**Background**

Offices are replacing deep tube monitors and want no loose speakers on the desk. We need a 17 inch LCD desktop monitor with built-in stereo speakers, on its own stand, with a screen that tilts by hand. We expect to sell 100,000 a year.

**Goals**
- The whole picture shows, with a gap of 0.5 to 2 mm between picture and frame on every side.
- The screen tilts from at least 4 degrees forward to at least 12 degrees back, and stays where it is left.
- One hand tilts it with 8 to 20 N at the top edge, without lifting the stand.
- It stays upright on a 10 degree slope at any tilt.
- With the stand held, 30 N at the top edge against either end of the tilt does no damage.
- On/off is worked from the front. Four keys for picture and volume are found by feel from the user's seat.
- Everything except the display module and the adapter costs at most 32 euros at the factory gate.

**Constraints**
- Display: a bought module, 358.5 x 296.5 x 17 mm and about 2 kg, with four cold cathode lamps that run at 650 V. Its active area is 337.9 x 270.3 mm. It has M3 holes in its sides, 100 mm above and below the middle and 8.5 mm in front of its back.
- Supply: a 12 V, 5 A adapter with a 5.5 x 2.1 mm plug; the monitor draws at most 40 W.
- Signals: a 15-pin D-sub video plug and a 3.5 mm stereo plug.
- Size: at most 420 mm high, the screen part at most 50 mm thick, the stand's footprint at most 230 mm across.
- Mass: at most 6 kg without the adapter.
- Use: indoors at 10 to 35 °C, eight hours a day, silent.
- Standards: IEC 60950 for safety, CISPR 22 class B for radio interference.

## Design

**What the hand and the slope ask for**

1. **Loads.** The module weighs 2 kg. With frame, steel and speakers I estimate 3.4 kg for the head and 2.3 kg for the stand. The top edge lies 324 mm from the tilt axis chosen below, so the 30 N push gives 30 × 0.324 = 9.7 N m at the end of travel. This load sizes the steel. The 8 N hand force sizes the base.

**Where the head turns, and where the electronics go**

2. **The tilt axis runs through a speaker tube under the screen, 58.5 mm above the desk.** An axis behind the middle of the screen would balance the head, but it needs a neck about 170 mm taller in steel and plastic. The price decides for the low axis. One tube, 28.6 mm across and 358 mm long, then serves as speaker enclosure, hinge housing and lead duct. The monitor is at most 383 mm high.

3. **The main board lies in the base.** Behind the module it would just fit: 5 mm standoffs, a 1.6 mm board, a 12.5 mm socket, shield and wall make the head about 48 mm thick. But three cables would then hang from the tilting part and pull on its hinge, while a base that must be wide anyway stood empty. Only the lamp inverter and the key board stay in the head, which is 43.5 mm thick over its keys.

**Keeping the base on the desk**

4. **The base is 228 mm across, with ballast.** The front feet stand 96 mm before the middle. With the head 5 degrees forward, a forward pull at the top lifts the base at about (33 N × 66 mm + 23 N × 89 mm) / 380 mm = 11.1 N. Weight and springs help that pull with 0.8 N m, so the base bears 11.1 × 0.324 + 0.8 = 4.4 N m of friction. A base of 202 mm, 0.6 kg lighter, would lift at 8.2 N and bear only 3.5 N m, which leaves no room for the friction's scatter.

5. **A cast iron horseshoe of about 1.05 kg fills the cone round the board.** The same mass in the 2.5 mm steel base plate would make it 3.7 mm thicker and raise board and deck with it. The iron uses empty room, and its tapped holes serve as nuts for the neck.

**A hinge that holds but doesn't lift the base**

6. **Friction is set to 3.8 N m in all.** A hand force of 8 N at every tilt needs at least 8 × 0.324 + 0.8 = 3.4 N m; with 2.3 N m the head would tilt at 4.6 N. Each yoke arm turns between two bronze washers. Six disc springs, as three nested pairs in series, press each stack with about 1160 N. Two sides × two faces × 1160 N × 0.13 × 6.3 mm = 3.8 N m. The head's weight moment is at most 33 N × 36 mm = 1.2 N m, at 15 degrees back.

7. **Two torsion springs push the head forward.** They are of 1.6 mm wire and give about 7.2 N mm per degree each. Wound 15 degrees at the front stop and 35 at the back, they supply 0.2 to 0.5 N m. At the back they take the unbalanced moment from 1.2 to 0.7 N m.

8. **Steel stops steel.** A tip on a washer keyed to the shaft meets the ends of a notch in the yoke's eye, at 5 degrees forward and 15 back. Shared by two sides, 9.7 N m puts 4.9 N m / 10.35 mm = 470 N on each tip. Over 1.5 × 2 mm that is about 160 MPa. The washer is hardened C45.

**Steel carries, plastic covers**

9. **Load path:** module, chassis, yoke, shafts, hinge leaves, stand bracket, base plate and, through the 2 mm floor of the base bottom, the feet. The chassis is 1 mm galvanised sheet with 3.3 mm ribs. Leaves and bracket are 2 mm S355, the yoke is 2 mm S500MC. The yoke's weakest section is 2 × 8.4 mm beside the eye: 4.5 N m / 23.6 mm³ = 190 MPa. If one side took the whole load, it would reach about 385 MPa, over the 355 at which S355 yields but under the 500 of S500MC.

10. **Squaring the head.** The upper hinge screws pass through slots 4.1 mm wide, 71 mm apart, and the lower ones through 5 mm holes. The slots hold the head square within 0.1 / 71, or about 0.1 degree, and still take up scatter in the yoke's width.

11. **The frame follows the module.** Ribs in the bezel centre it on the module with 0.25 mm of play. A separate dark surround leaves 1.2 mm round the picture. The rear cover is flame-retardant ABS, as it encloses the inverter.

**Keys, sound and silent cooling**

12. **Keys.** The power button sits at the front of the deck. Four menu keys stand 1 mm proud of the rear cover, 20 mm apart, where the right hand's fingers reach round the edge.

13. **Sound.** A 23 mm, 1 W speaker sits behind a grille in each end of the tube.

14. **Air.** No fan is allowed, so the rear cover has two rows of 27 slots, one low and one high. Air for the board enters under the base and leaves through 19 slots in the deck.

**How 100,000 a year are made**

- Covers, bezel and tube shells: moulded ABS with walls of about 2 mm, drafted, then painted. Only the bezel (clips) and the tube front (end faces) need slides, which serves the price.
- Grilles: moulded ABS, painted. Surround and menu keys: ABS moulded in colour. Ring and power button: chrome-plated ABS. Lens: clear PC.
- Chassis, shield, yoke, leaves and bracket: progressive dies, so each has one thickness and plain bends. Base plate: one compound die.
- Hinge shafts: cold formed in 23MnB4 with rolled threads, so each step gets smaller away from the head.
- Washers: stamped, the friction washers in phosphor bronze, the stop and keyed washers in C45, then hardened. Torsion springs: wound from spring steel wire.
- Weight: sand cast with a flat parting and 1 to 2 degrees of draft, then drilled and tapped.
- Bought: module, inverter, speakers, sockets, switches, disc springs, leads, clinch nuts, standoffs, screws and feet.

**Order of assembly**

1. Screw the main board to the base plate and plug in all leads while it lies open. Fit the shield over them, then bracket and weight.
2. Glue the ring on the base cover and drop in button and lens. Pass leads and bracket up through the deck. Screw on the bottom and stick on the feet.
3. Build both hinge stacks on the yoke at the bench, set the friction and hook in the torsion springs.
4. Fit inverter and module to the chassis, set the bezel on, and screw on the yoke with three of its four screws.
5. With the head face down, slide the base onto the leaves. Tighten the screws in the slots first.
6. Put the earth tag under the fourth yoke screw, clamp and plug the leads, and close rear cover and neck.
7. Fit grilles and speakers, solder their leads and close the tube.

The yoke takes M4 x 5 screws, which end 2 mm behind the module. The hinge's M4 x 8 would run into it, so it has a different head.

**Check against the brief**

The model that follows can't be released yet: its hinge leaves aren't worked out for the whole load on one side, its main board isn't fully laid out, and its cost isn't worked out.

| Target | Verdict |
|---|---|
| Gap round the picture 0.5 to 2 mm | Met at nominal sizes: 1.2 mm, 0.8 to 1.6 with the play of frame and surround. That leaves 0.3 mm for the tolerances of module and mouldings, which have still to be added up |
| Tilt 4 forward, 12 back | Met: 5 and 15 degrees |
| Stays where left | Met by sums: 3.8 N m against 1.2 |
| 8 to 20 N at the top edge | Met by sums: (3.8 ± 0.8) / 0.324 = 9.3 to 14.2 N; the friction's scatter is to be tested |
| Stand not lifted | By sums the base bears 4.4 N m against 3.8; open until the friction's scatter is tested |
| Upright on 10 degrees | Met: about 29 degrees (73 mm to the nearest line of feet, 130 mm high) |
| 30 N against the stops | **Missed** until the leaf is worked out for one side taking it all. The yoke then reaches 385 MPa against a yield of 500 |
| Keys | Positions met; feel to be tested |
| 32 euros | Not costed, which must be done before release; served by the low axis, few slides, stamped hinge and standard disc springs |
| 12 V, 40 W | Met by sums: inverter 24, module 4, speakers 2 and main board 4 make 34 W; the board's share is to be confirmed by its layout |
| Module, plugs, silence | Met: four side screws, a rear opening for each of the three plugs, no fan |
| Height, thickness, footprint | Met: 383, 43.5 and 228 mm |
| 6 kg | Met as drawn: 5.78 kg, which leaves 0.22 kg for the parts still missing on the main board |
| 10 to 35 °C for eight hours a day, IEC 60950, CISPR 22 | To be tested |

**Weak spots, open until the work they name is done**

- Tilt force: under 3.4 N m of friction the head tilts at less than 8 N, and over 4.4 N m the base lifts. Set to 3.8 N m, the friction may scatter by a tenth. Whether it stays within that has to be tested, and the price of the wide base worked out.
- The keyed squares have play, so a hard push carries the head about 1.8 degrees past a stop. The yoke's S500MC bears the whole 30 N load on one side, but costs a little more than S355 and springs back further in the bends. The leaf on that side takes the same load in S355. The stress in its eye, and in its flange between bend and screws, has still to be worked out.
- A pull of up to (3.8 + 0.8) / 0.324 = 14.2 N at a top corner slews the base unless the feet grip with a coefficient of about 1.0. Rubber on a desk should give 0.8, so this stays open: either the feet get a material that grips with 1.0, or the buyer agrees that the head is tilted from nearer the middle of its top edge. Neither is settled yet.
- The rear cover's longest flow is about 380 mm in a 2 mm wall, near the limit for ABS. Its mould gets a vent where the flows meet; whether it fills must be worked out before the mould is ordered.
- The main board is drawn with only its power switch and its three rear sockets. Its other parts, among them the scaler chip, are still to be laid out, and the chip's program is still to be written.

design.py (build123d, millimetres) builds the pieces and their assembly, and ends with product, the parts list, where each made piece names the folder of its shop programs. Part 1 of 2:

FILE: design.py
"""17 inch LCD monitor: a thin head that tilts about its speaker tube, on a round base that holds the electronics."""
from math import cos, radians, sin, tan

from build123d import *


WALL, DRAFT = 2, 1
CUT = Mode.SUBTRACT
SIDES = (1, -1)
PILOT, BOSS, CLEAR = 2.3, 6, 3.4  # for 2.9 tapping screws
SMALL_PILOT, SMALL_BOSS, SMALL_CLEAR = 1.75, 5, 2.5  # for 2.2 tapping screws
GATE_ROOM, GATE_SPARE = 0.7, 2  # a relief over the stub of a mould's gate, which stands up to 0.5 proud, and beside it
GATE_LAP = 1.5  # how far a lap gate reaches onto its face

# Head: origin in the middle of the window, y up the screen, z toward the user
HEAD_W, HEAD_H, HEAD_R = 376, 309, 3
WINDOW_W, WINDOW_H = 340, 272
BORDER, BEZEL_PROUD, SEAM_Z = 9, 1.5, -8
ACTIVE_W, ACTIVE_H, MARGIN = 337.9, 270.3, 1.2  # and what the surround leaves free round it
FLANGE, FLANGE_Z, INSIDE_Z = 2, -0.9, -1.8  # the surround's hidden rim, and the back of it and of the bezel's face
SURROUND_GATE_W = 12  # in the middle of the rim's left and right sides
LOCATOR_XS, LOCATOR_YS, LOCATOR_PLAY = (60, 150), (35, 125), 0.25  # ribs that centre the bezel on the module
CUSHION_L, CUSHION_W, CUSHION_T, CUSHION_X, CUSHION_Y = 260, 4, 1, 176.5, 143.5  # foam on the module's rim, squeezed to 0.7
SIDE_Z = -15.5
SHOULDER, SHOULDER_Z = 3.5, -28
BACK_W, BACK_H, BACK_Y, BACK_Z = 300, 265, -16.5, -41
BACK_GATE_XS, BACK_GATE_W = (-101, 101), 8  # they lap onto the rear cover's lower rim, behind the tube
CASE_SCREWS = [(sx * 184.6, sy * 74.5) for sx in SIDES for sy in SIDES]
CASE_SEAT_Z = -12
CLIPS = [(-115, 1), (0, 1), (115, 1), (-115, -1), (115, -1)]  # x, and top or bottom edge
CLIP_W, CLIP_T, CLIP_Z, BARB, CLIP_PLAY = 10, 1.1, -14, 0.7, 0.25
LAND_W, LAND_IN, LAND_Z = 14, 1.6, -17.4  # a pad inside the rear cover ends its shoulder blunt behind each clip's tip
COVER_SCREWS = [(sx * 135, y) for sx in SIDES for y in (100, -60)]
BACK_VENT_YS = (95, -120)
KEY_X, KEY_Y, KEY_PITCH, KEY_D = 132, 20, 20, 9  # menu keys, under the right hand's fingers
KEY_YS = [KEY_PITCH * (i - 1.5) for i in range(4)]
KEY_SCREW_YS = (-KEY_PITCH, KEY_PITCH)
KEY_BOARD_W, KEY_BOARD_L, KEY_BOARD_Z = 26, 76, -32.6
KEY_PLAY = 0.4  # between a key's flange and its cover, so that no tolerance holds a switch down
BOARD_T, SWITCH_H, STROKE = 1.6, 5, 0.3  # 6 x 6 x 5 tact switch

# Display module, the standard 17 inch outline with four M3 side holes, and its chassis
MODULE_W, MODULE_H, MODULE_T, MODULE_Z = 358.5, 296.5, 17, -2.5
MODULE_HOLE_Y, MODULE_HOLE_Z = 100, -11
MODULE_PLAY, DIMPLE_D, EAR_R = 0.4, 6.5, 6  # the flanges clear a module that is 0.5 over, and bear on it by a dimpled ear at each screw
CHASSIS_T, CHASSIS_Z, CHASSIS_LOW, CHASSIS_TOP, CHASSIS_LIP_Z = 1, -24.5, -146, 115, -6
CHASSIS_WINDOWS = [(150, 64, 68), (160, 44, -59)]  # width, height, y
RIB_W, RIB_H, LOW_RIB_Y = 12, 3.3, -130.5
RIBS = [(0, y, 190) for y in (-99, -19)] + [(s * 89, y, 156) for s in SIDES for y in (LOW_RIB_Y, 15)]  # x, y, length: two beams from the yoke to the flanges
CLINCH = {3: (4.2, 6.3, 1.5), 4: (5.4, 7.9, 2)}  # self-clinching nuts by thread: hole, body, height
INVERTER_X, INVERTER_Y, INVERTER_T, STANDOFF_H, STANDOFF_D = -105, -20, 1.2, 5, 4.2
INVERTER_SCREWS = [(INVERTER_X, INVERTER_Y + s * 60) for s in SIDES]
GUARD_X, GUARD_L, GUARD_T, GUARD_NOTCH = -115, 30, 0.8, 3  # where the lamp leads cross the chassis's edges
CLAMP_X, CLAMP_W, CLAMP_T, LOOM_W, LOOM_T = 16, 8, 1.2, 21, 5  # the leads to the head are taped into one flat loom

# Speaker tube, whose axis is the tilt axis
TUBE_R, TUBE_L, TUBE_Y, TUBE_Z, TUBE_EDGE = 14.3, 358, -169, -21, 1.2
GRILLE_D, GRILLE_HOLE, GRILLE_PITCH = 21, 1.2, 2.6
GRILLE_X, SPEAKER_X, SPEAKER_D, SPEAKER_RIM = 176.9, 174.9, 23, 3
GASKET_T, GASKET_BORE = 1.5, 17
TAB_XS, TAB_W = (80, 150), 24  # chassis tabs that carry the tube
DUCT_FROM, DUCT_TO, DUCT_W, DUCT_DEEP = 14, 160, 2.2, 4  # grips a speaker's twin lead in the tube's corner

# Base: origin on the desk under its middle
BASE_R, FOOT_H, FLOOR_Z, RIM_Z, CONE_Z = 114, 1.5, 3.5, 6.3, 9.8
LIP_R = 112.8
APRON_T = 1.6  # the rim runs on round behind the tail, under the plugs
RING_R, RING_Z, RING_T = 95, 22, 1.2
RING_END = 61  # the ring's two points are blunt
RING_GATE_W = 6  # it laps under the ring's front edge
DECK_R, DECK_TOP_R, DECK_EDGE_Z, DECK_Z, TAIL_Y = 71, 66, 22.6, 26, 74
VENT_W, VENT_L, VENT_Y, VENT_PITCH, VENTS = 2.2, 15, 62, 5.5, 19
BUTTON_Y, BUTTON_D, DISH_D, DISH_DEPTH, LENS_D = -54.5, 14, 19, 1.4, 3.5
SLEEVE_Z, CAP_Z = 21.9, 24.2
BASE_SCREWS = [(s * x, y) for s in SIDES for x, y in ((54, -54), (59, 50))]
FEET = [(s * x, y) for s in SIDES for x, y in ((18, 103), (105, 0), (40, -96))]
PLATE_R, PLATE_T = 109.5, 2.5
WEIGHT_R, WEIGHT_TOP_R, WEIGHT_TOP, WEIGHT_X, WEIGHT_FRONT, WEIGHT_REAR = 105.7, 96.5, 17.7, 53.5, -64, 69.5
INLET_W, INLET_L, INLET_Y = 60, 20, -22  # cooling air
BOARD_W, BOARD_FRONT, BOARD_REAR = 92, -62, 70.1
BOARD_SCREWS = [(s * x, y) for s in SIDES for x, y in ((20, -50), (39, 50))]
SHIELD_T, SHIELD_X, SHIELD_FRONT, PORT_Y, SHIELD_Z = 0.6, 47, -42, 70.6, 23.1  # inside faces of the can over the board
SHIELD_SIDES, SHIELD_TAB_W, SHIELD_TAB_Y = ((-40, -6), (44, 68)), 10, -54  # the bracket's cheeks close it between its side walls
SHIELD_WINDOW = (86, 26, 9)  # width, length, y: it clears the plugged leads while the can is slid home
# x, width and top of the ports: 5.5 x 2.1 barrel socket, DE-15 video socket, 3.5 mm sound socket
PORTS = {"power": (-29, 13, 23), "video": (0, 32.5, 23), "sound": (28, 11, 18.5)}
POWER_AXIS, VIDEO_AXIS, SOUND_AXIS = 6.5, 6.25, 2.5  # over the board
VIDEO_POSTS, POST_D, VIDEO_LEG_Y = 25, 2.8, PORT_Y - 11.5  # DE-15: 4-40 posts, and board locks under them
SOUND_Y = PORT_Y - 6.5
PLUGS = {"panel": (0, 6), "inverter": (-33, 12), "earth": (-18, 16), "keys": (26, 4), "right": (38, 17), "left": (38, 6)}  # plugged on the open board
LAMP_R = 6.2  # the lamp lies beside the power switch, under the foot of the lens

# Neck and hinge
AXIS_Y, AXIS_Z, TILT = -12.3, 58.5, 8
TILT_FORWARD, TILT_BACK = 5, 15
NECK_W, NECK_FRONT, NECK_LEAN, NECK_SLOPE, NECK_BACK = 106, -6.2, 6, 39, 8
NECK_SEAM, NECK_FOOT = 0.4, DECK_Z + 0.4
NECK_TOP, HOOD_R, CABLE_W = 50, 11.4, 24
NECK_SCREWS = [(s * 28, 18) for s in SIDES]  # x, and down the slope
# Steel inside the neck and tube
STEEL_T, BEND_R, CHEEK_X, CHEEK_EYE = 2, 3, 50.3, 8.5
WEB_FROM, WEB_TO, TONGUE_W, TONGUE_FROM = 25, 47, 84, 12
FOOT_FRONT, FOOT_REAR, FOOT_X = -3.3, 42, 70
STAND_SCREWS = [(s * 62, y) for s in SIDES for y in (4.5, 34.5)]
LEAF_X, LEAF_EDGE = 47.3, 29  # outer face of a hinge leaf, and the inner edge of its flange
HINGE_SCREWS, HINGE_HOLE = [(s * 35.5, u) for s in SIDES for u in (31, 41)], 5  # the holes take up the scatter of the yoke's width
HINGE_SLOT = 4.1  # each leaf's upper hole is a slot along x, this wide: the two square the head to the base
JOURNAL_D, SQUARE, SQUARE_D, THREAD_D, SHAFT_L, SHAFT_HEAD = 10, 7, 9.4, 6, 29.5, 3
SQUARE_LEAD = 1
KEY_HOLE, KEY_HOLE_R = 7.12, 0.3  # shaved, in leaf and stop washer: plated, they slide on the headed square with 0.1 of play, 0.9 degree each way
WASHER_D, FRICTION_D, WASHER_T, PLAY = 16, 15, 2, 0.25
KEYED_D, KEYED_T, PLAIN_T = 13, 1.5, 1.6
STOP_T, STOP_W, STOP_R, STOP_BEND_R, STOP_H = 1.5, 7, 9.6, 2.25, 6.5
DISC_H, DISCS = 0.75, 6  # DIN 2093 A 12.5, three nested pairs in series: about 1160 N as fitted. The nuts are set, greased, to 3.8 N m of friction in all
# Two torsion springs push the head forward, 0.2 N m at the front stop and 0.5 at the back one, against the 1.2 of its weight there
WIRE_D, COIL_R, COIL_PITCH, COIL_X, COIL_TURNS, PRELOAD = 1.6, 7.6, 1.7, 44.3, 3, 15
YOKE_HOOK_ANGLE, YOKE_HOOK_REACH, CHEEK_HOOK_ANGLE, CHEEK_HOOK_REACH = 125, 25.2, 250, -16
HOOK_R, HOOK_HOLE, HOOK_PAST = 3.6, 2, 2.5
YOKE_EYE, YOKE_TOP, YOKE_DEEP = 11.5, 10, -38.5
YOKE_WINDOW = (70, 84, -59)  # width, height, y
YOKE_SCREWS = [(s * 38, y) for s in SIDES for y in (-115.5, -2)]

CLIP_Y = HEAD_H / 2 - WALL - 0.2
CHASSIS_X = MODULE_W / 2 + MODULE_PLAY
PLATE_Z = FLOOR_Z + PLATE_T
BOARD_Z = FLOOR_Z + STANDOFF_H
BOARD_TOP = BOARD_Z + BOARD_T
WEIGHT_Z = PLATE_Z + STEEL_T
STOP_X = LEAF_X + 2 * KEYED_T
YOKE_X = STOP_X + STOP_T + WASHER_T
SHAFT_X = YOKE_X + STEEL_T + WASHER_T
DISC_X = LEAF_X - STEEL_T - KEYED_T
JOURNAL_L = SHAFT_X - STOP_X - STOP_T - 0.5  # both shoulders stay clear, so the springs load the washers
SQUARE_L = SHAFT_X - JOURNAL_L - DISC_X - 0.6
YOKE_HOOK_X, CHEEK_HOOK_X = YOKE_X + STEEL_T + HOOK_PAST, LEAF_X + HOOK_PAST
BUTTON_Z = SLEEVE_Z - KEY_PLAY - 1
COIL_ANGLE = 360 * COIL_TURNS + CHEEK_HOOK_ANGLE - YOKE_HOOK_ANGLE
COIL_END_X = COIL_X - COIL_PITCH * COIL_ANGLE / 360
WEB_Z = NECK_BACK - WALL
TAB_Z = CHASSIS_Z - TUBE_Z

TUBE = Pos(0, AXIS_Y, AXIS_Z) * Rot(90 - TILT, 0, 0)
HEAD = TUBE * Pos(0, -TUBE_Y, -TUBE_Z)
NECK = Pos(0, AXIS_Y, AXIS_Z) * Rot(-NECK_SLOPE, 0, 0)  # y down the seam, z out of the neck's back


def lean(depth, angle=DRAFT):
    return abs(depth) * tan(radians(angle))


def on_slope(u, v):
    """The (y, z) of a point u down the neck's seam and v behind it."""
    a = radians(NECK_SLOPE)
    return AXIS_Y + u * cos(a) + v * sin(a), AXIS_Z - u * sin(a) + v * cos(a)


def on_coil(angle, along=0):
    """The (y, z) of a point on a spring's coil, from the rear upward, or along its tangent there, in the sense of tilting back."""
    a = radians(angle)
    return AXIS_Y + COIL_R * cos(a) + along * sin(a), AXIS_Z + COIL_R * sin(a) - along * cos(a)


def frustum(*rows):
    """A solid through rounded rectangles: width, height, corner radius, z and, if off centre, y."""
    with BuildPart() as p:
        for w, h, r, z, *y in rows:
            with BuildSketch(Plane.XY.offset(z)), Locations((0, sum(y))):
                RectangleRounded(w, h, r)
        loft(ruled=True)
    return p.part


def pad(w, h, tip, root, mode=Mode.ADD, draft=DRAFT):
    """A drafted block along z, w by h at its tip."""
    grow = lean(tip - root, draft)
    with BuildPart() as p:
        with BuildSketch(Plane((0, 0, root), (1, 0, 0), (0, 0, tip - root))):
            RectangleRounded(w + 2 * grow, h + 2 * grow, 0.3 + grow)
        extrude(amount=abs(tip - root), taper=draft)
    add(p.part, mode=mode)


def peg(d, tip, root, mode=Mode.ADD):
    """A drafted boss or cored hole along z, d across at its tip."""
    radii = (d / 2 + lean(tip - root, 0.6), d / 2)
    with Locations((0, 0, (tip + root) / 2)):
        Cone(*(radii if tip > root else radii[::-1]), abs(tip - root), mode=mode)


def disc(d, z0, z1, mode=Mode.ADD):
    with Locations((0, 0, (z0 + z1) / 2)):
        Cylinder(d / 2, abs(z1 - z0), mode=mode)


def elbow(t, r, y0, y1):
    """A quarter bend about the y axis: sheet that comes along x under it turns up."""
    with BuildPart() as p:
        with BuildSketch(), Locations((r + t / 2, (y0 + y1) / 2)):
            Rectangle(t, abs(y1 - y0))
        revolve(axis=Axis.Y, revolution_arc=90)
    return p.part


# ---- Head

def bezel_body():
    w, h, slim = WINDOW_W + 2 * BORDER, WINDOW_H + 2 * BORDER, 2 * lean(SEAM_Z)
    with BuildPart() as p:
        add(frustum((HEAD_W, HEAD_H, HEAD_R, SEAM_Z), (HEAD_W - slim, HEAD_H - slim, HEAD_R, -0.2), (w + 1, h + 1, 1, BEZEL_PROUD)))
        fillet(p.edges().filter_by_position(Axis.Z, -0.3, -0.1), 1.2)
        add(frustum((w, h, 0.5, FLANGE_Z), (w + 0.2, h + 0.2, 0.6, BEZEL_PROUD)), mode=CUT)
    return p.part


def make_bezel():
    with BuildPart() as clip:
        with BuildSketch(Plane.YZ):
            Polygon((CLIP_Y - CLIP_T - 0.2, INSIDE_Z), (CLIP_Y - CLIP_T, CLIP_Z - 3), (CLIP_Y - 0.3, CLIP_Z - 3), (CLIP_Y + BARB, CLIP_Z - 0.5), (CLIP_Y + BARB, CLIP_Z),
                    (CLIP_Y, CLIP_Z), (CLIP_Y, SEAM_Z), (CLIP_Y + 1, SEAM_Z), (CLIP_Y + 1, INSIDE_Z), align=None)
        extrude(amount=CLIP_W, both=True)
        pad(CLIP_W, HEAD_H, CLIP_Z - 4, 0, Mode.INTERSECT)
    with BuildPart() as locators:
        with Locations(*[(s * x, 0) for s in SIDES for x in LOCATOR_XS]):
            pad(1.1, HEAD_H - WALL, SEAM_Z, FLANGE_Z, draft=0.6)
        with Locations(*[(0, s * y) for s in SIDES for y in LOCATOR_YS]):
            pad(HEAD_W - WALL, 1.1, SEAM_Z, FLANGE_Z, draft=0.6)
        gaps = ((LOCATOR_PLAY, FLANGE_Z), (LOCATOR_PLAY + 0.05, MODULE_Z - 1.8), (MODULE_PLAY + 1.5, CHASSIS_LIP_Z + 0.3), (MODULE_PLAY + 1.6, SEAM_Z))  # the lead-in clears the chassis
        add(frustum(*[(MODULE_W + 2 * gap, MODULE_H + 2 * gap, 1, z) for gap, z in gaps]), mode=CUT)
    with BuildPart() as p:
        add(bezel_body())
        pad(HEAD_W - 2 * WALL - 0.2, HEAD_H - 2 * WALL - 0.2, INSIDE_Z, SEAM_Z, CUT)
        pad(WINDOW_W + 2 * (BORDER + FLANGE), WINDOW_H + 2 * (BORDER + FLANGE), FLANGE_Z, INSIDE_Z, CUT)
        pad(WINDOW_W + 2 * (BORDER + FLANGE + GATE_ROOM), SURROUND_GATE_W + 2 * GATE_SPARE, FLANGE_Z, INSIDE_Z, CUT)  # clears the surround's gates
        with Locations(*[(x, -HEAD_H / 2) for x in BACK_GATE_XS]):  # and the rear cover's
            pad(BACK_GATE_W + 2 * GATE_SPARE, 2 * (GATE_LAP + GATE_SPARE), SEAM_Z + GATE_ROOM, SEAM_Z, CUT)
        add(locators.part)
        with Locations(*[Pos(x, 0) * Rot(0, 0, 90 - 90 * edge) for x, edge in CLIPS]):
            add(clip.part)
        with Locations(*CASE_SCREWS):
            peg(SMALL_BOSS + 0.4, SEAM_Z, INSIDE_Z)
            peg(SMALL_PILOT - 0.1, INSIDE_Z - 0.1, SEAM_Z, CUT)
    return p.part


def make_surround():
    """The inner frame, set into the bezel behind a bevelled seam; its rim lies behind the bezel's face."""
    w, h = WINDOW_W + 2 * BORDER - 0.3, WINDOW_H + 2 * BORDER - 0.3
    with BuildPart() as p:
        add(frustum((w, h, 0.5, FLANGE_Z), (w - 0.1, h - 0.1, 0.5, -0.6), (w - 1.5, h - 1.5, 0.5, 0)))
        pad(w + 2 * FLANGE, h + 2 * FLANGE, FLANGE_Z, INSIDE_Z)
        with Locations(*[(sx * (MODULE_W / 2 + 2), sy * y, INSIDE_Z) for sx in SIDES for sy in SIDES for y in LOCATOR_YS]):  # room for the bezel's ribs
            Box(4, 2.4, 4, mode=CUT)
        add(frustum(*[(ACTIVE_W + 2 * gap, ACTIVE_H + 2 * gap, r, z) for gap, r, z in ((MARGIN, 0.5, INSIDE_Z), (MARGIN + 0.05, 0.5, -0.9), (MARGIN + 0.6, 1, 0))]), mode=CUT)
    return p.part


def make_cushion():
    with BuildPart() as p:
        with BuildSketch():
            RectangleRounded(CUSHION_W, CUSHION_L, 0.5)
        extrude(amount=CUSHION_T)
    return p.part


def back_shape(inset):
    w, h, slim = HEAD_W - 2 * inset, HEAD_H - 2 * inset, 2 * lean(SIDE_Z - SEAM_Z)
    return frustum((w, h, HEAD_R - inset, SEAM_Z), (w - slim, h - slim, HEAD_R - inset, SIDE_Z + inset / 8),
                   (w - 2 * SHOULDER + inset / 4, h - 2 * SHOULDER + inset / 4, 4 - inset, SHOULDER_Z + 0.8 * inset),
                   (BACK_W - inset / 2, BACK_H - 1.8 * inset, 12 - inset, BACK_Z + inset, BACK_Y))


def rear_cover_body():
    with BuildPart() as p:
        add(back_shape(0))
        with Locations(*COVER_SCREWS):
            peg(6.5, CHASSIS_Z - WALL, BACK_Z, CUT)
        for x, y in CASE_SCREWS:  # screw seats, open to the side
            with Locations((x + (3 if x > 0 else -3), y)):
                pad(10.4, 4.8, CASE_SEAT_Z, BACK_Z, CUT, 0.6)
        with Locations(*[(x, edge * (CLIP_Y + 2)) for x, edge in CLIPS]):  # catches for the bezel's clips
            pad(CLIP_W + 1.5, 5, CLIP_Z + CLIP_PLAY, BACK_Z, CUT)
    return p.part

def make_rear_cover():
    inside = BACK_Z + WALL
    with BuildPart() as room:
        add(back_shape(WALL))
        with Locations(*COVER_SCREWS):
            peg(9.7, CHASSIS_Z, BACK_Z, CUT)
        for x, y in CASE_SCREWS:
            with Locations((x + (1 if x > 0 else -1), y)):
                pad(8.4, 7.4, SEAM_Z, BACK_Z, CUT, 0.6)
        with Locations(*[(KEY_X, KEY_Y + y) for y in KEY_SCREW_YS]):
            peg(SMALL_BOSS, KEY_BOARD_Z, BACK_Z, CUT)
        with Locations(*[(x, edge * CLIP_Y) for x, edge in CLIPS]):
            pad(LAND_W, 2 * LAND_IN, LAND_Z, SHOULDER_Z, CUT)
    with BuildPart() as p:
        add(rear_cover_body())
        add(room.part, mode=CUT)
        with Locations(*COVER_SCREWS):
            disc(CLEAR + 0.5, CHASSIS_Z, CHASSIS_Z - WALL, CUT)  # wide, so that the cover follows the bezel
        with Locations(*CASE_SCREWS):
            peg(SMALL_CLEAR, CASE_SEAT_Z, SEAM_Z, CUT)
        with Locations(*[(KEY_X, KEY_Y + y) for y in KEY_SCREW_YS]):
            peg(SMALL_PILOT - 0.1, inside - 0.3, KEY_BOARD_Z, CUT)
        with BuildSketch(Plane.XY.offset(BACK_Z)):
            with Locations(*[(0, y) for y in BACK_VENT_YS]), GridLocations(8, 0, 27, 1):
                SlotOverall(22, 3, rotation=90)
            with Locations(*[(KEY_X, KEY_Y + y) for y in KEY_YS]):
                Circle(KEY_D / 2 + 0.25)
        extrude(amount=WALL, mode=CUT)
        # Notches in the lower wall for the cables, the legs of yoke and springs, and the chassis tabs
        notches = [(0, CABLE_W, inside + 3)] + [(s * (YOKE_X + STEEL_T / 2), STEEL_T + 1.5, inside + 0.2) for s in SIDES]
        notches += [(s * COIL_X, WIRE_D + 4, inside + 3) for s in SIDES]
        for x, w, z in notches + [(s * x, TAB_W + 1, CHASSIS_Z - 0.5) for s in SIDES for x in TAB_XS]:
            with Locations((x, -HEAD_H / 2 + 3)):
                pad(w, 12, z, SEAM_Z, CUT)
    return p.part

def make_menu_key():
    """z = 0 is the face of the flange that keeps it in the rear cover."""
    with BuildPart() as p:
        peg(KEY_D - 0.1, WALL + KEY_PLAY + 1, 0)
        fillet(p.edges().sort_by(Axis.Z)[-1], 0.8)
        disc(KEY_D + 2.5, 0, -1)
        peg(KEY_D - 2.6, WALL, -1, CUT)
        peg(2.4, -1, WALL + 0.2)
    return p.part


def make_key_board():
    with BuildPart() as p:
        with BuildSketch():
            RectangleRounded(KEY_BOARD_W, KEY_BOARD_L, 2)
            with Locations(*[(0, y) for y in KEY_SCREW_YS]):
                Circle(SMALL_CLEAR / 2, mode=CUT)
        extrude(amount=BOARD_T)
    return p.part


def chassis_plate():
    """The flat between the two bends, with the tabs that hang into the tube."""
    with BuildSketch() as s:
        with Locations((0, (CHASSIS_LOW + CHASSIS_TOP) / 2)):
            Rectangle(2 * (CHASSIS_X - CHASSIS_T), CHASSIS_TOP - CHASSIS_LOW)
        with Locations(*[(side * x, TUBE_Y + 12) for side in SIDES for x in TAB_XS]):
            RectangleRounded(TAB_W, 36, 3)
        with Locations((GUARD_X, CHASSIS_LOW)):
            RectangleRounded(GUARD_L + 3, 2 * GUARD_NOTCH, 1, mode=CUT)
        fillet([v for v in s.vertices() if abs(v.Y - CHASSIS_LOW) < 0.01 and abs(v.X) < TAB_XS[1] + TAB_W], 0.5)
        for w, h, y in CHASSIS_WINDOWS:
            with Locations((0, y)):
                RectangleRounded(w, h, 8, mode=CUT)
        for thread, places in ((4, YOKE_SCREWS), (3, COVER_SCREWS)):
            with Locations(*places):
                Circle(CLINCH[thread][0] / 2, mode=CUT)
        with Locations(*[(side * x, TUBE_Y) for side in SIDES for x in TAB_XS]):
            Circle(CLEAR / 2, mode=CUT)
        with Locations(*INVERTER_SCREWS):
            Circle(STANDOFF_D / 2, mode=CUT)
    return s.sketch


def chassis_flange():
    """In (y, z)."""
    with BuildSketch() as s:
        with Locations((CHASSIS_LOW, CHASSIS_Z + 2 * CHASSIS_T)):
            Rectangle(CHASSIS_TOP - CHASSIS_LOW, CHASSIS_LIP_Z - CHASSIS_Z - 2 * CHASSIS_T, align=Align.MIN)
        fillet(s.vertices().group_by(Axis.Y)[-1], 3)
        with Locations(*[(side * MODULE_HOLE_Y, MODULE_HOLE_Z) for side in SIDES]):
            Circle(EAR_R)
    return s.sketch


def make_chassis():
    t, face = CHASSIS_T, CHASSIS_Z + CHASSIS_T
    with BuildPart() as p:
        with Locations((CHASSIS_X - t, 0, face + t)):
            add(elbow(t, t, CHASSIS_LOW, CHASSIS_TOP))
        extrude(Plane.YZ.offset(CHASSIS_X) * chassis_flange(), t, dir=(1, 0, 0))
        with Locations(*[Pos(CHASSIS_X, side * MODULE_HOLE_Y, MODULE_HOLE_Z) * Rot(0, -90, 0) for side in SIDES]):
            for z, mode in ((0, Mode.ADD), (-t, CUT)):
                with Locations((0, 0, z + MODULE_PLAY / 2)):
                    Cone(DIMPLE_D / 2 + MODULE_PLAY, DIMPLE_D / 2, MODULE_PLAY, mode=mode)
            disc(CLEAR, MODULE_PLAY, -t, CUT)
        mirror(about=Plane.YZ)
        extrude(Plane.XY.offset(CHASSIS_Z) * chassis_plate(), t, dir=(0, 0, 1))
        for x, y, length in RIBS:
            with Locations((x, y)):
                for z, mode in ((face, Mode.ADD), (CHASSIS_Z, CUT)):
                    add(frustum((length + 2 * RIB_H, RIB_W + 2 * RIB_H, 1 + RIB_H, z), (length, RIB_W, 1, z + RIB_H)), mode=mode)
    return p.part


# ---- Speaker tube: origin on its axis

def tube_bar(inset):
    """Round, but for the upper front quarter, which rises straight to the bezel."""
    r = TUBE_R - inset
    with BuildPart() as p:
        with BuildSketch(Plane.YZ) as s:
            with BuildLine():
                CenterArc((0, 0), r, 90, 270)
                Polyline((r, 0), (r - lean(r), r), (0, r))
            make_face()
            fillet(s.vertices().sort_by(Axis((0, 0, 0), (1, 1, 0)))[-1], 0.5 if inset else 1.5)
        extrude(amount=TUBE_L / 2, both=True)
    return p.part


def tube_front_body():
    with BuildPart() as p:
        add(tube_bar(0))
        fillet(p.faces().filter_by(Axis.X).edges(), TUBE_EDGE)
    return p.part


def tube_room():
    with BuildPart() as p:
        add(tube_bar(WALL))
        Box(TUBE_L, 3 * TUBE_R, TUBE_R + 1, align=(Align.CENTER, Align.CENTER, Align.MAX))
        pad(2 * GRILLE_X, 4 * TUBE_R, TUBE_R, -TUBE_R - 1, Mode.INTERSECT, 0.6)
    return p.part


def speaker_rib(root):
    """Half a bulkhead behind the speaker's rim."""
    with BuildPart() as p:
        with Locations((SPEAKER_X - SPEAKER_RIM - 0.7, 0)):
            pad(1.2, 2 * TUBE_R, 0, root, draft=0.6)
            Cylinder(8.5, 4, rotation=(0, 90, 0), mode=CUT)
    return p.part


def make_tube_front():
    places = [(s * x, 0) for s in SIDES for x in TAB_XS]
    with BuildPart() as room:
        add(tube_room())
        with Locations(*places):
            peg(BOSS, TAB_Z + CHASSIS_T, TUBE_R, CUT)
        with Locations(Rot(0, 0, 0), Rot(0, 0, 180)):
            add(speaker_rib(TUBE_R), mode=CUT)
        with Locations(*[(s * (DUCT_FROM + DUCT_TO) / 2, TUBE_R - WALL - DUCT_W - 0.7) for s in SIDES]):  # shuts the leads off from the tilt's stops
            pad(DUCT_TO - DUCT_FROM, 1, TUBE_R - WALL - DUCT_DEEP, TUBE_R, CUT, 0.6)
    with BuildPart() as p:
        add(tube_front_body())
        add(room.part, mode=CUT)
        with Locations(*places):
            peg(PILOT - 0.25, TUBE_R - WALL - 0.5, TAB_Z + CHASSIS_T, CUT)
        with Locations(*[Rot(0, 90 * s, 0) for s in SIDES]):
            disc(GRILLE_D, GRILLE_X - 0.5, TUBE_L / 2, CUT)
    return p.part


def tube_rear_body(side):
    start, end = YOKE_X + STEEL_T + 0.5, GRILLE_X - 0.1
    with BuildPart() as p:
        Cylinder(TUBE_R, TUBE_L, rotation=(0, 90, 0))
        with Locations((side * (start + end) / 2, 0)):
            pad(end - start - 2 * lean(TUBE_R + 1), 3 * TUBE_R, -TUBE_R - 1, 0, Mode.INTERSECT)
        with Locations(*[(side * x, 0) for x in TAB_XS]):
            peg(6.2, TAB_Z - WALL, -TUBE_R - 1, CUT)
    return p.part


def make_tube_rear(side):
    places = [(side * x, 0) for x in TAB_XS]
    with BuildPart() as room:
        Cylinder(TUBE_R - WALL, TUBE_L, rotation=(0, 90, 0))
        with Locations(*places):
            peg(9.4, TAB_Z, -TUBE_R, CUT)
        add(speaker_rib(-TUBE_R), rotation=(0, 0, 90 - 90 * side), mode=CUT)
    with BuildPart() as p:
        add(tube_rear_body(side))
        add(room.part, mode=CUT)
        with Locations(*places):
            disc(CLEAR, TAB_Z, TAB_Z - WALL, CUT)
            with Locations((0, TUBE_R - 1)):
                pad(TAB_W + 1, 6, TAB_Z - 0.3, 0, CUT)
    return p.part


def make_grille():
    """z = 0 is the inner face of the tube's end wall."""
    r = SPEAKER_D / 2 + 0.4
    with BuildPart() as p:
        peg(GRILLE_D - 0.4, WALL + 0.1, 0)
        chamfer(p.edges().sort_by(Axis.Z)[-1], 0.3)
        with BuildSketch() as flange:  # its one corner keys it in the tube
            Circle(r)
            Rectangle(r, r, align=Align.MIN)
            fillet(flange.vertices().sort_by(Axis((0, 0, 0), (1, 1, 0)))[-1], 1.5)
            split(bisect_by=Plane.YZ.offset(GATE_ROOM - r))  # a flat for the gate
        extrude(amount=-1)
        peg(GRILLE_D - 3, 0.9, -1, CUT)
        for ring in range(4):
            with PolarLocations(ring * GRILLE_PITCH, max(6 * ring, 1)):
                disc(GRILLE_HOLE, 0, 3, CUT)
    return p.part


def make_ring(outer, bore, height):
    with BuildPart() as p:
        disc(outer, 0, height)
        disc(bore, 0, height, CUT)
    return p.part


def make_gasket():
    return make_ring(SPEAKER_D, GASKET_BORE, GASKET_T)


# ---- Hinge

def make_shaft():
    """z = 0 is under the head: journal for the yoke, square for stop washer and leaf, M6 for the nut."""
    with BuildPart() as p:
        disc(SQUARE_D, -JOURNAL_L, -JOURNAL_L - SQUARE_L)
        chamfer(p.edges().sort_by(Axis.Z)[0], SQUARE_LEAD)
        Box(SQUARE, SQUARE, 2 * SHAFT_L, mode=Mode.INTERSECT)
        disc(WASHER_D, 0, SHAFT_HEAD)
        disc(JOURNAL_D, 0, -JOURNAL_L)
        disc(THREAD_D, 0, -SHAFT_L)
        fillet(p.edges().sort_by(Axis.Z)[-1], 0.8)
        chamfer(p.edges().sort_by(Axis.Z)[0], 0.6)
    return p.part


def make_friction_washer():
    return make_ring(FRICTION_D, JOURNAL_D + PLAY, WASHER_T)


def make_keyed_washer():
    with BuildPart() as p:
        with BuildSketch():
            Circle(KEYED_D / 2)
            RectangleRounded(SQUARE + 0.2, SQUARE + 0.2, 0.7, mode=CUT)
        extrude(amount=KEYED_T)
    return p.part


def stop_plate(hole=KEY_HOLE):
    with BuildSketch() as s:
        Circle(WASHER_D / 2)
        with Locations((0, STOP_R - STOP_BEND_R)):
            Rectangle(WASHER_D, 2, align=(Align.CENTER, Align.MIN), mode=CUT)
        Rectangle(STOP_W, STOP_R - STOP_BEND_R, align=(Align.CENTER, Align.MIN))
        RectangleRounded(hole, hole, KEY_HOLE_R, mode=CUT)
    return s.sketch


def make_stop_washer():
    """Keyed to the shaft; its tip reaches into the notch of the yoke's eye."""
    root = STOP_T + STOP_BEND_R
    with BuildPart() as p:
        extrude(stop_plate(), STOP_T, dir=(0, 0, 1))
        with Locations(Pos(0, STOP_R - STOP_BEND_R, root) * Rot(0, 0, 90)):
            add(elbow(STOP_T, STOP_BEND_R, -STOP_W / 2, STOP_W / 2))
        with Locations((0, STOP_R, root)):
            Box(STOP_W, STOP_T, STOP_H - root, align=(Align.CENTER, Align.MIN, Align.MIN))
    return p.part


def yoke_web():
    with BuildSketch() as s:
        with Locations((0, (CHASSIS_LOW + YOKE_TOP) / 2)):
            Rectangle(2 * (YOKE_X - BEND_R), YOKE_TOP - CHASSIS_LOW)
        with Locations(*YOKE_SCREWS):
            Circle(2.25, mode=CUT)
        with Locations((0, YOKE_WINDOW[2])):
            RectangleRounded(*YOKE_WINDOW[:2], 8, mode=CUT)
    return s.sketch


def yoke_leg():
    """In the head's (y, z). The ends of the notch are the tilt's stops."""
    root = CHASSIS_Z - STEEL_T - BEND_R
    hook = (HEAD.inverse() * Pos(0, *on_coil(YOKE_HOOK_ANGLE, YOKE_HOOK_REACH))).position
    with BuildSketch() as notch:
        for angle in (-TILT_FORWARD, (TILT_BACK - TILT_FORWARD) / 2, TILT_BACK):
            with Locations(Rot(0, 0, angle)):
                Rectangle(STOP_W, YOKE_EYE + 2, align=(Align.CENTER, Align.MIN))
        Circle(STOP_R - 0.5, mode=CUT)
    with BuildSketch() as s:
        Polygon((TUBE_Y, TUBE_Z - YOKE_EYE), (CHASSIS_LOW - 1, YOKE_DEEP), (CHASSIS_LOW + 40, YOKE_DEEP), (YOKE_TOP, root - 6), (YOKE_TOP, root),
                (CHASSIS_LOW - 2, root), (TUBE_Y + YOKE_EYE - 1, TUBE_Z), align=None)
        with Locations((TUBE_Y, TUBE_Z)):
            Circle(YOKE_EYE)
            Circle((JOURNAL_D + PLAY) / 2, mode=CUT)
            add(notch.sketch, mode=CUT)
        with Locations((hook.Y, hook.Z)):
            Circle(HOOK_HOLE / 2, mode=CUT)
    return s.sketch


def make_yoke():
    with BuildPart() as p:
        with Locations(Pos(YOKE_X - BEND_R, 0, CHASSIS_Z - STEEL_T - BEND_R) * Rot(0, -90, 0)):
            add(elbow(STEEL_T, BEND_R, CHASSIS_LOW, YOKE_TOP))
        extrude(Plane.YZ.offset(YOKE_X) * yoke_leg(), STEEL_T, dir=(1, 0, 0))
        mirror(about=Plane.YZ)
        extrude(Plane.XY.offset(CHASSIS_Z) * yoke_web(), STEEL_T, dir=(0, 0, -1))
        with Locations((CLAMP_X, LOW_RIB_Y)):
            disc(3, CHASSIS_Z, CHASSIS_Z - STEEL_T, CUT)
    return p.part


def leaf_cheek(hole=KEY_HOLE):
    """In the base's (y, z)."""
    root = WEB_Z - 2 * STEEL_T - BEND_R
    with BuildSketch() as s:
        Polygon((FOOT_FRONT - 0.2, DECK_Z + 4), on_slope(WEB_TO + 1.5, root - 3), on_slope(WEB_TO + 1.5, root), on_slope(WEB_FROM - 1.5, root), on_slope(WEB_FROM - 7, WEB_Z - 0.5),
                on_slope(0, WEB_Z - 0.5), (AXIS_Y, AXIS_Z - CHEEK_EYE), (-5.6, NECK_TOP - 2.5), align=None)
        with Locations((AXIS_Y, AXIS_Z)):
            Circle(CHEEK_EYE)
            RectangleRounded(hole, hole, KEY_HOLE_R, mode=CUT)
        with Locations(on_coil(CHEEK_HOOK_ANGLE, CHEEK_HOOK_REACH)):
            Circle(HOOK_HOLE / 2, mode=CUT)
    return s.sketch


def leaf_flange():
    """In the neck's (x, y)."""
    with BuildSketch() as s:
        with Locations((LEAF_EDGE, WEB_FROM)):
            Rectangle(LEAF_X - STEEL_T - BEND_R - LEAF_EDGE, WEB_TO - WEB_FROM, align=Align.MIN)
        fillet(s.vertices().group_by(Axis.X)[0], 3)
        with Locations(*[place for place in HINGE_SCREWS if place[0] > 0]):
            Circle(CLINCH[4][0] / 2, mode=CUT)
    return s.sketch


def make_leaf(side):
    """The fixed half of a hinge: its flange slides under the stand bracket's web."""
    top = WEB_Z - STEEL_T
    with BuildPart() as p:
        extrude(Plane.YZ.offset(LEAF_X) * leaf_cheek(), STEEL_T, dir=(-1, 0, 0))
        with Locations(NECK * Pos(LEAF_X - STEEL_T - BEND_R, 0, top - STEEL_T - BEND_R) * Rot(0, -90, 0)):
            add(elbow(STEEL_T, BEND_R, WEB_FROM, WEB_TO))
        extrude(Plane(NECK).offset(top) * leaf_flange(), STEEL_T, dir=-Plane(NECK).z_dir)
        if side < 0:
            mirror(about=Plane.YZ, mode=Mode.REPLACE)
    return p.part


def bracket_web():
    """In the neck's (x, y); the neck covers are screwed to its tongue."""
    with BuildSketch() as s:
        with Locations((0, WEB_FROM)):
            Rectangle(2 * (CHEEK_X - STEEL_T - BEND_R), WEB_TO - WEB_FROM, align=(Align.CENTER, Align.MIN))
        with Locations((0, TONGUE_FROM)):
            RectangleRounded(TONGUE_W, WEB_TO - TONGUE_FROM - 5, 3, align=(Align.CENTER, Align.MIN))
        with Locations(*NECK_SCREWS):
            Circle(CLEAR / 2, mode=CUT)
        with Locations(*HINGE_SCREWS[::2]):
            SlotOverall(HINGE_HOLE, HINGE_SLOT, mode=CUT)
        with Locations(*HINGE_SCREWS[1::2]):
            Circle(HINGE_HOLE / 2, mode=CUT)
    return s.sketch


def bracket_cheek():
    """In the base's (y, z)."""
    low, root = PLATE_Z + STEEL_T + BEND_R, WEB_Z - STEEL_T - BEND_R
    with BuildSketch() as s:
        Polygon((FOOT_FRONT, low), (FOOT_REAR, low), on_slope(WEB_TO + 2, root), on_slope(WEB_FROM - 2, root), (FOOT_FRONT, DECK_Z + 8), align=None)
    return s.sketch


def bracket_foot():
    with BuildSketch() as s:
        with Locations((CHEEK_X + BEND_R, FOOT_FRONT)):
            Rectangle(FOOT_X - CHEEK_X - BEND_R, FOOT_REAR - FOOT_FRONT, align=Align.MIN)
        fillet(s.vertices().group_by(Axis.X)[-1], 3)
        with Locations(*[place for place in STAND_SCREWS if place[0] > 0]):
            Circle(2.25, mode=CUT)
    return s.sketch


def make_stand_bracket():
    with BuildPart() as p:
        extrude(Plane.YZ.offset(CHEEK_X) * bracket_cheek(), STEEL_T, dir=(-1, 0, 0))
        with Locations(Pos(CHEEK_X + BEND_R, 0, PLATE_Z + STEEL_T + BEND_R) * Rot(0, 90, 0)):
            add(elbow(STEEL_T, BEND_R, FOOT_FRONT, FOOT_REAR))
        extrude(Plane.XY.offset(PLATE_Z) * bracket_foot(), STEEL_T, dir=(0, 0, 1))
        with Locations(NECK * Pos(CHEEK_X - STEEL_T - BEND_R, 0, WEB_Z - STEEL_T - BEND_R) * Rot(0, -90, 0)):
            add(elbow(STEEL_T, BEND_R, WEB_FROM, WEB_TO))
        mirror(about=Plane.YZ)
        extrude(Plane(NECK).offset(WEB_Z) * bracket_web(), STEEL_T, dir=-Plane(NECK).z_dir)
    return p.part


def make_spring(side):
    """As fitted round the disc springs, clear of the nut, and hooked through yoke and leaf; tilting back winds it tighter."""
    with BuildPart() as p:
        with Locations(Pos(0, AXIS_Y, AXIS_Z) * Rot(0, 90 * side, 0)):
            for d, mode in ((2 * COIL_R + WIRE_D + 0.1, Mode.ADD), (2 * COIL_R - WIRE_D - 0.1, CUT)):
                disc(d, COIL_END_X - WIRE_D / 2 - 0.05, COIL_X + WIRE_D / 2 + 0.05, mode)
        for x, tip_x, angle, reach in ((COIL_X, YOKE_HOOK_X, YOKE_HOOK_ANGLE, YOKE_HOOK_REACH), (COIL_END_X, CHEEK_HOOK_X, CHEEK_HOOK_ANGLE, CHEEK_HOOK_REACH)):
            with BuildLine() as leg:
                FilletPolyline((side * x, *on_coil(angle)), (side * x, *on_coil(angle, reach)), (side * tip_x, *on_coil(angle, reach)), radius=HOOK_R)
            with BuildSketch(Plane(leg.wire() @ 0, z_dir=leg.wire() % 0)):
                Circle(WIRE_D / 2)
            sweep(path=leg.wire())
    return p.part

# ---- Neck covers: origin on the tilt axis, z = 0 at their seam

def neck_front_body():
    top = NECK_FRONT - lean(NECK_TOP - DECK_Z, NECK_LEAN)
    foot = (NECK_FRONT - lean(3.4, NECK_LEAN), NECK_FOOT + 3)
    with BuildPart() as wedge:
        with BuildSketch(Plane.YZ):
            with BuildLine():
                TangentArc(foot, (NECK_FRONT - 1.1, NECK_FOOT), tangent=(lean(1, NECK_LEAN), -1))  # blend into the deck
                Polyline((NECK_FRONT - 1.1, NECK_FOOT), (50, NECK_FOOT), (50, NECK_TOP), (top, NECK_TOP), foot)
            make_face()
        extrude(amount=NECK_W, both=True)
    with BuildPart() as p:
        add(NECK.inverse() * wedge.part)
        pad(NECK_W - 2 * lean(30, 0.6), 150, -30, -NECK_SEAM, Mode.INTERSECT, 0.6)
        front = [e for e in p.edges() if abs(e.center().X) > 50 and (c := (NECK * e).center()).Y < NECK_FRONT and NECK_FOOT + 0.5 < c.Z < NECK_TOP - 0.5]
        fillet(front, 1.8)
    return p.part


def make_neck_front():
    wall_top = NECK_TOP - 4
    inner = NECK_FRONT + WALL
    with BuildPart() as wedge:
        with BuildSketch(Plane.YZ):
            Polygon((inner, DECK_Z), (50, DECK_Z), (50, NECK_TOP), (-15, NECK_TOP), (-15, wall_top), (inner - lean(wall_top - DECK_Z, NECK_LEAN), wall_top), align=None)
        extrude(amount=NECK_W, both=True)
    with BuildPart() as room:
        add(NECK.inverse() * wedge.part)
        pad(NECK_W - 2 * WALL - 2 * lean(30, 0.6), 150, -30, 0, Mode.INTERSECT, 0.6)
        with Locations(*NECK_SCREWS):
            peg(BOSS, WEB_Z - STEEL_T, -20, CUT)
        with Locations((0, NECK_SCREWS[0][1])):  # this rib clamps the loom against the bracket's tongue
            pad(2 * NECK_SCREWS[0][0], 1.1, WEB_Z - STEEL_T - LOOM_T + 0.4, -20, CUT, 0.6)
    with BuildPart() as p:
        add(neck_front_body())
        add(room.part, mode=CUT)
        with Locations(*NECK_SCREWS):
            peg(BOSS, WEB_Z - STEEL_T, -NECK_SEAM)
            peg(PILOT - 0.25, -10, WEB_Z - STEEL_T, CUT)
    return p.part


def neck_back_shape(inset):
    """The sloping back, and a hood round the hinge."""
    with BuildPart() as p:
        Cylinder(HOOD_R - inset, NECK_W, rotation=(0, 90, 0))
        Box(NECK_W, 70, NECK_BACK - inset, align=(Align.CENTER, Align.MIN, Align.MIN))
        pad(NECK_W - 2 * inset - 2 * lean(HOOD_R + 1), 150, HOOD_R + 1, 0, Mode.INTERSECT)
    return p.part


def neck_rear_body():
    toe = (AXIS_Z - NECK_FOOT + NECK_BACK * cos(radians(NECK_SLOPE))) / sin(radians(NECK_SLOPE)) - 1.2
    with BuildPart() as p:
        add(neck_back_shape(0))
        fillet([e for e in p.edges() if abs(e.center().X) > 50 and e.center().Z > 1 and e.center().Y < 60], 1)
        split(bisect_by=Plane(NECK.inverse() * Pos(0, 0, NECK_FOOT)))
        split(bisect_by=Plane((0, toe, 0), z_dir=(0, -1, 0)))
    return p.part

def make_neck_rear():
    with BuildPart() as p:
        add(neck_rear_body())
        add(neck_back_shape(WALL), mode=CUT)
        Cylinder(WASHER_D / 2 + 0.6, NECK_W, rotation=(0, 90, 0), mode=CUT)
        with Locations((0, -HOOD_R / 2)):
            pad(CABLE_W, HOOD_R + 4, HOOD_R + 1, 0, CUT)
        with Locations(*[(s * COIL_X, -HOOD_R / 2) for s in SIDES]):  # slots for the springs' legs
            pad(WIRE_D + 2, HOOD_R + 2, HOOD_R + 1, 0, CUT)
        with Locations(*NECK_SCREWS):
            disc(CLEAR, WEB_Z, NECK_BACK, CUT)
        with Locations(*HINGE_SCREWS):
            disc(8.8, WEB_Z, NECK_BACK, CUT)
    return p.part


# ---- Base

def deck_shape(*rows):
    """A solid through outlines that are round in front and square behind: radius, rear y, z."""
    with BuildPart() as p:
        for r, rear, z in rows:
            with BuildSketch(Plane.XY.offset(z)):
                with BuildLine():
                    CenterArc((0, 0), r, 180, 180)
                    Polyline((r, 0), (r, rear), (-r, rear), (-r, 0))
                make_face()
        loft(ruled=True)
    return p.part


def turned(*points, rear=None):
    """A solid of revolution through (radius, z), which may be cut off behind at y = rear."""
    with BuildPart() as p:
        with BuildSketch(Plane.XZ):
            Polygon((0, points[0][1]), *points, (0, points[-1][1]), align=None)
        revolve(axis=Axis.Z)
        if rear:
            with Locations((0, rear - 120)):
                pad(240, 240, points[-1][1], points[0][1], Mode.INTERSECT)
    return p.part


def base_cover_body():
    slim, seat = lean(DECK_EDGE_Z - RIM_Z), RING_Z - RING_T
    with BuildPart() as pocket:  # clears the gate under the ring
        disc(2 * (RING_R + 0.15), seat, seat - GATE_ROOM)
        with Locations((0, -RING_R)):
            pad(RING_GATE_W + 2 * GATE_SPARE, 2 * (GATE_LAP + GATE_SPARE), seat - GATE_ROOM, seat, Mode.INTERSECT)
    with BuildPart() as p:
        add(turned((BASE_R, RIM_Z), (BASE_R - 0.1, CONE_Z), (RING_R + 1, RING_Z), rear=TAIL_Y - 0.8))
        add(turned((BASE_R - 0.2, RIM_Z), (BASE_R - 0.2 - lean(APRON_T), RIM_Z + APRON_T)))
        add(turned((RING_R + 0.2, RING_Z), (RING_R + 0.15, seat), rear=RING_END + 0.2), mode=CUT)
        add(pocket.part, mode=CUT)
        add(deck_shape((DECK_R, TAIL_Y, RIM_Z), (DECK_R - slim, TAIL_Y - slim, DECK_EDGE_Z), (DECK_TOP_R, TAIL_Y - slim - 0.1, DECK_Z)))
        with Locations((0, BUTTON_Y, DECK_Z - DISH_DEPTH / 2)):
            Cone(BUTTON_D / 2 + 0.25, DISH_D / 2, DISH_DEPTH, mode=CUT)
    return p.part


def make_base_cover():
    ceiling, ledge, slim = DECK_Z - WALL, RING_Z - RING_T - WALL, lean(DECK_EDGE_Z - RIM_Z)
    r, rear = DECK_R - WALL, TAIL_Y - WALL
    with BuildPart() as room:
        add(turned((BASE_R - WALL, RIM_Z), (BASE_R - WALL - 0.1, CONE_Z - 1), (RING_R + 2.2, ledge), rear=rear - 0.8))
        add(deck_shape((r, rear, RIM_Z), (r - slim, rear - slim, DECK_EDGE_Z - 1), (DECK_TOP_R - 0.7, rear - slim - 0.1, ceiling)))
        fillet(room.edges().group_by(Axis.Z)[-1], 0.8)
        with Locations(*BASE_SCREWS):
            peg(BOSS, PLATE_Z, DECK_Z, CUT)
        with Locations((0, BUTTON_Y)):
            peg(BUTTON_D + 3.7, SLEEVE_Z, DECK_Z, CUT)
    with BuildPart() as p:
        add(base_cover_body())
        add(room.part, mode=CUT)
        for x, y in BASE_SCREWS:
            with Locations((x, y)):
                peg(PILOT - 0.25, ledge if y < 0 else ceiling, PLATE_Z, CUT)
        with Locations((0, BUTTON_Y)):
            peg(BUTTON_D + 0.5, DECK_Z - DISH_DEPTH, SLEEVE_Z, CUT)
        with BuildSketch(Plane.XY.offset(DECK_Z)):
            with Locations((0, VENT_Y)), GridLocations(VENT_PITCH, 0, VENTS, 1):
                RectangleRounded(VENT_W, VENT_L, 0.5)
            with Locations((0, FOOT_FRONT - 0.6)):  # the bracket and cables rise into the neck
                RectangleRounded(2 * CHEEK_X + 1, 40, 0.5, align=(Align.CENTER, Align.MIN))
        extrude(amount=-WALL, mode=CUT)
        for x, w, top in PORTS.values():
            with Locations((x, TAIL_Y)):
                pad(w, 8, top, RIM_Z, CUT)
    return p.part


def make_trim_ring():
    with BuildPart() as p:
        with BuildSketch():
            Circle(RING_R)
            Circle(DECK_R, mode=CUT)
            Rectangle(2 * DECK_R, RING_R, align=(Align.CENTER, Align.MIN), mode=CUT)
            split(bisect_by=Plane.XZ.offset(-RING_END))
        extrude(amount=RING_T)
        fillet(p.faces().sort_by(Axis.Z)[-1].edges(), 0.3)
    return p.part


def base_bottom_body():
    with BuildPart() as p:
        add(turned((LIP_R, RIM_Z), (LIP_R - 0.4, FOOT_H)))
        fillet(p.faces().sort_by(Axis.Z)[0].edges(), 1)
        with Locations(*[(x, y, FOOT_H + 0.6) for x, y in BASE_SCREWS]):
            Cone(2.9, CLEAR / 2, 1.2, mode=CUT)
    return p.part


def make_base_bottom():
    with BuildPart() as p:
        add(base_bottom_body())
        add(turned((LIP_R - WALL, RIM_Z), (LIP_R - WALL - 0.2, FLOOR_Z)), mode=CUT)
        fillet(p.edges().filter_by_position(Axis.Z, FLOOR_Z - 0.1, FLOOR_Z + 0.1), 0.8)
        with BuildSketch(Plane.XY.offset(FOOT_H)):
            with Locations(*BASE_SCREWS):
                Circle(CLEAR / 2)
            with Locations(*STAND_SCREWS):
                Circle(4.5)
            with Locations((0, INLET_Y)), GridLocations(6, 0, 9, 1):
                SlotOverall(INLET_L - 2, 3, rotation=90)
        extrude(amount=FLOOR_Z - FOOT_H, mode=CUT)
    return p.part


def plate_outline():
    with BuildSketch() as s:
        Circle(PLATE_R)
        with Locations(*BOARD_SCREWS):
            Circle(STANDOFF_D / 2, mode=CUT)
        with Locations(*BASE_SCREWS):
            Circle(CLEAR / 2, mode=CUT)
        with Locations(*STAND_SCREWS):
            Circle(2.25, mode=CUT)
        with Locations((0, INLET_Y)):
            RectangleRounded(INLET_W, INLET_L, 4, mode=CUT)
    return s.sketch


def make_base_plate():
    with BuildPart() as p:
        extrude(plate_outline(), PLATE_T, dir=(0, 0, 1))
    return p.part


def weight_casting():
    """A horseshoe that fills the cone round the board."""
    with BuildPart() as p:
        add(turned((WEIGHT_R, WEIGHT_Z), (WEIGHT_R - 0.1, WEIGHT_Z + 3.7), (WEIGHT_TOP_R, WEIGHT_TOP), rear=WEIGHT_REAR))
        with Locations((0, WEIGHT_FRONT + BASE_R)):
            pad(2 * WEIGHT_X, 2 * BASE_R, WEIGHT_Z, WEIGHT_TOP, CUT, 2)
        for x, y in BASE_SCREWS:  # room for the cover's bosses
            with Locations((x - (3 if x > 0 else -3), y)):
                pad(15, 9, WEIGHT_Z, WEIGHT_TOP, CUT, 2)
    return p.part


def make_base_weight():
    """Lies on the bracket's feet and is their nut."""
    with BuildPart() as p:
        add(weight_casting())
        with Locations(*STAND_SCREWS):
            disc(4, WEIGHT_Z, WEIGHT_TOP, CUT)
    return p.part


def shield_top():
    w, length, y = SHIELD_WINDOW
    with BuildSketch() as s:
        with Locations((0, (SHIELD_FRONT + PORT_Y) / 2)):
            Rectangle(2 * (SHIELD_X - SHIELD_T), PORT_Y - SHIELD_FRONT - 2 * SHIELD_T)
        with Locations((0, y)):
            RectangleRounded(w, length, 3, mode=CUT)
        with Locations((0, VENT_Y - 2)), GridLocations(VENT_PITCH, VENT_PITCH, 15, 3):
            Circle(1.5, mode=CUT)
    return s.sketch


def shield_wall(start, end, low):
    """Along the wall, and z."""
    with BuildSketch() as s:
        with Locations((start, low)):
            Rectangle(end - start, SHIELD_Z - SHIELD_T - low, align=Align.MIN)
        fillet(s.vertices().group_by(Axis.Y)[0], 1)
    return s.sketch


def shield_ports():
    """The rear wall, in (x, z); the video socket's posts clamp it."""
    with BuildSketch() as s:
        add(shield_wall(-BOARD_W / 2, BOARD_W / 2, RIM_Z))
        with Locations((PORTS["video"][0], BOARD_TOP + VIDEO_AXIS)):
            RectangleRounded(18.5, 9, 1.5, mode=CUT)
            with GridLocations(VIDEO_POSTS, 0, 2, 1):
                Circle(1.6, mode=CUT)
        for port, axis, d in (("power", POWER_AXIS, 8), ("sound", SOUND_AXIS, 8.5)):
            with Locations((PORTS[port][0], BOARD_TOP + axis)):
                Circle(d / 2, mode=CUT)
    return s.sketch


def shield_tab():
    """Lies on an earth pad, under a front screw of the board."""
    x, y = BOARD_SCREWS[0]
    with BuildSketch() as s:
        with Locations((x, SHIELD_TAB_Y)):
            Rectangle(SHIELD_TAB_W, SHIELD_FRONT - 2 * SHIELD_T - SHIELD_TAB_Y, align=(Align.CENTER, Align.MIN))
        fillet(s.vertices().group_by(Axis.Y)[0], 2)
        with Locations((x, y)):
            Circle(CLEAR / 2, mode=CUT)
    return s.sketch
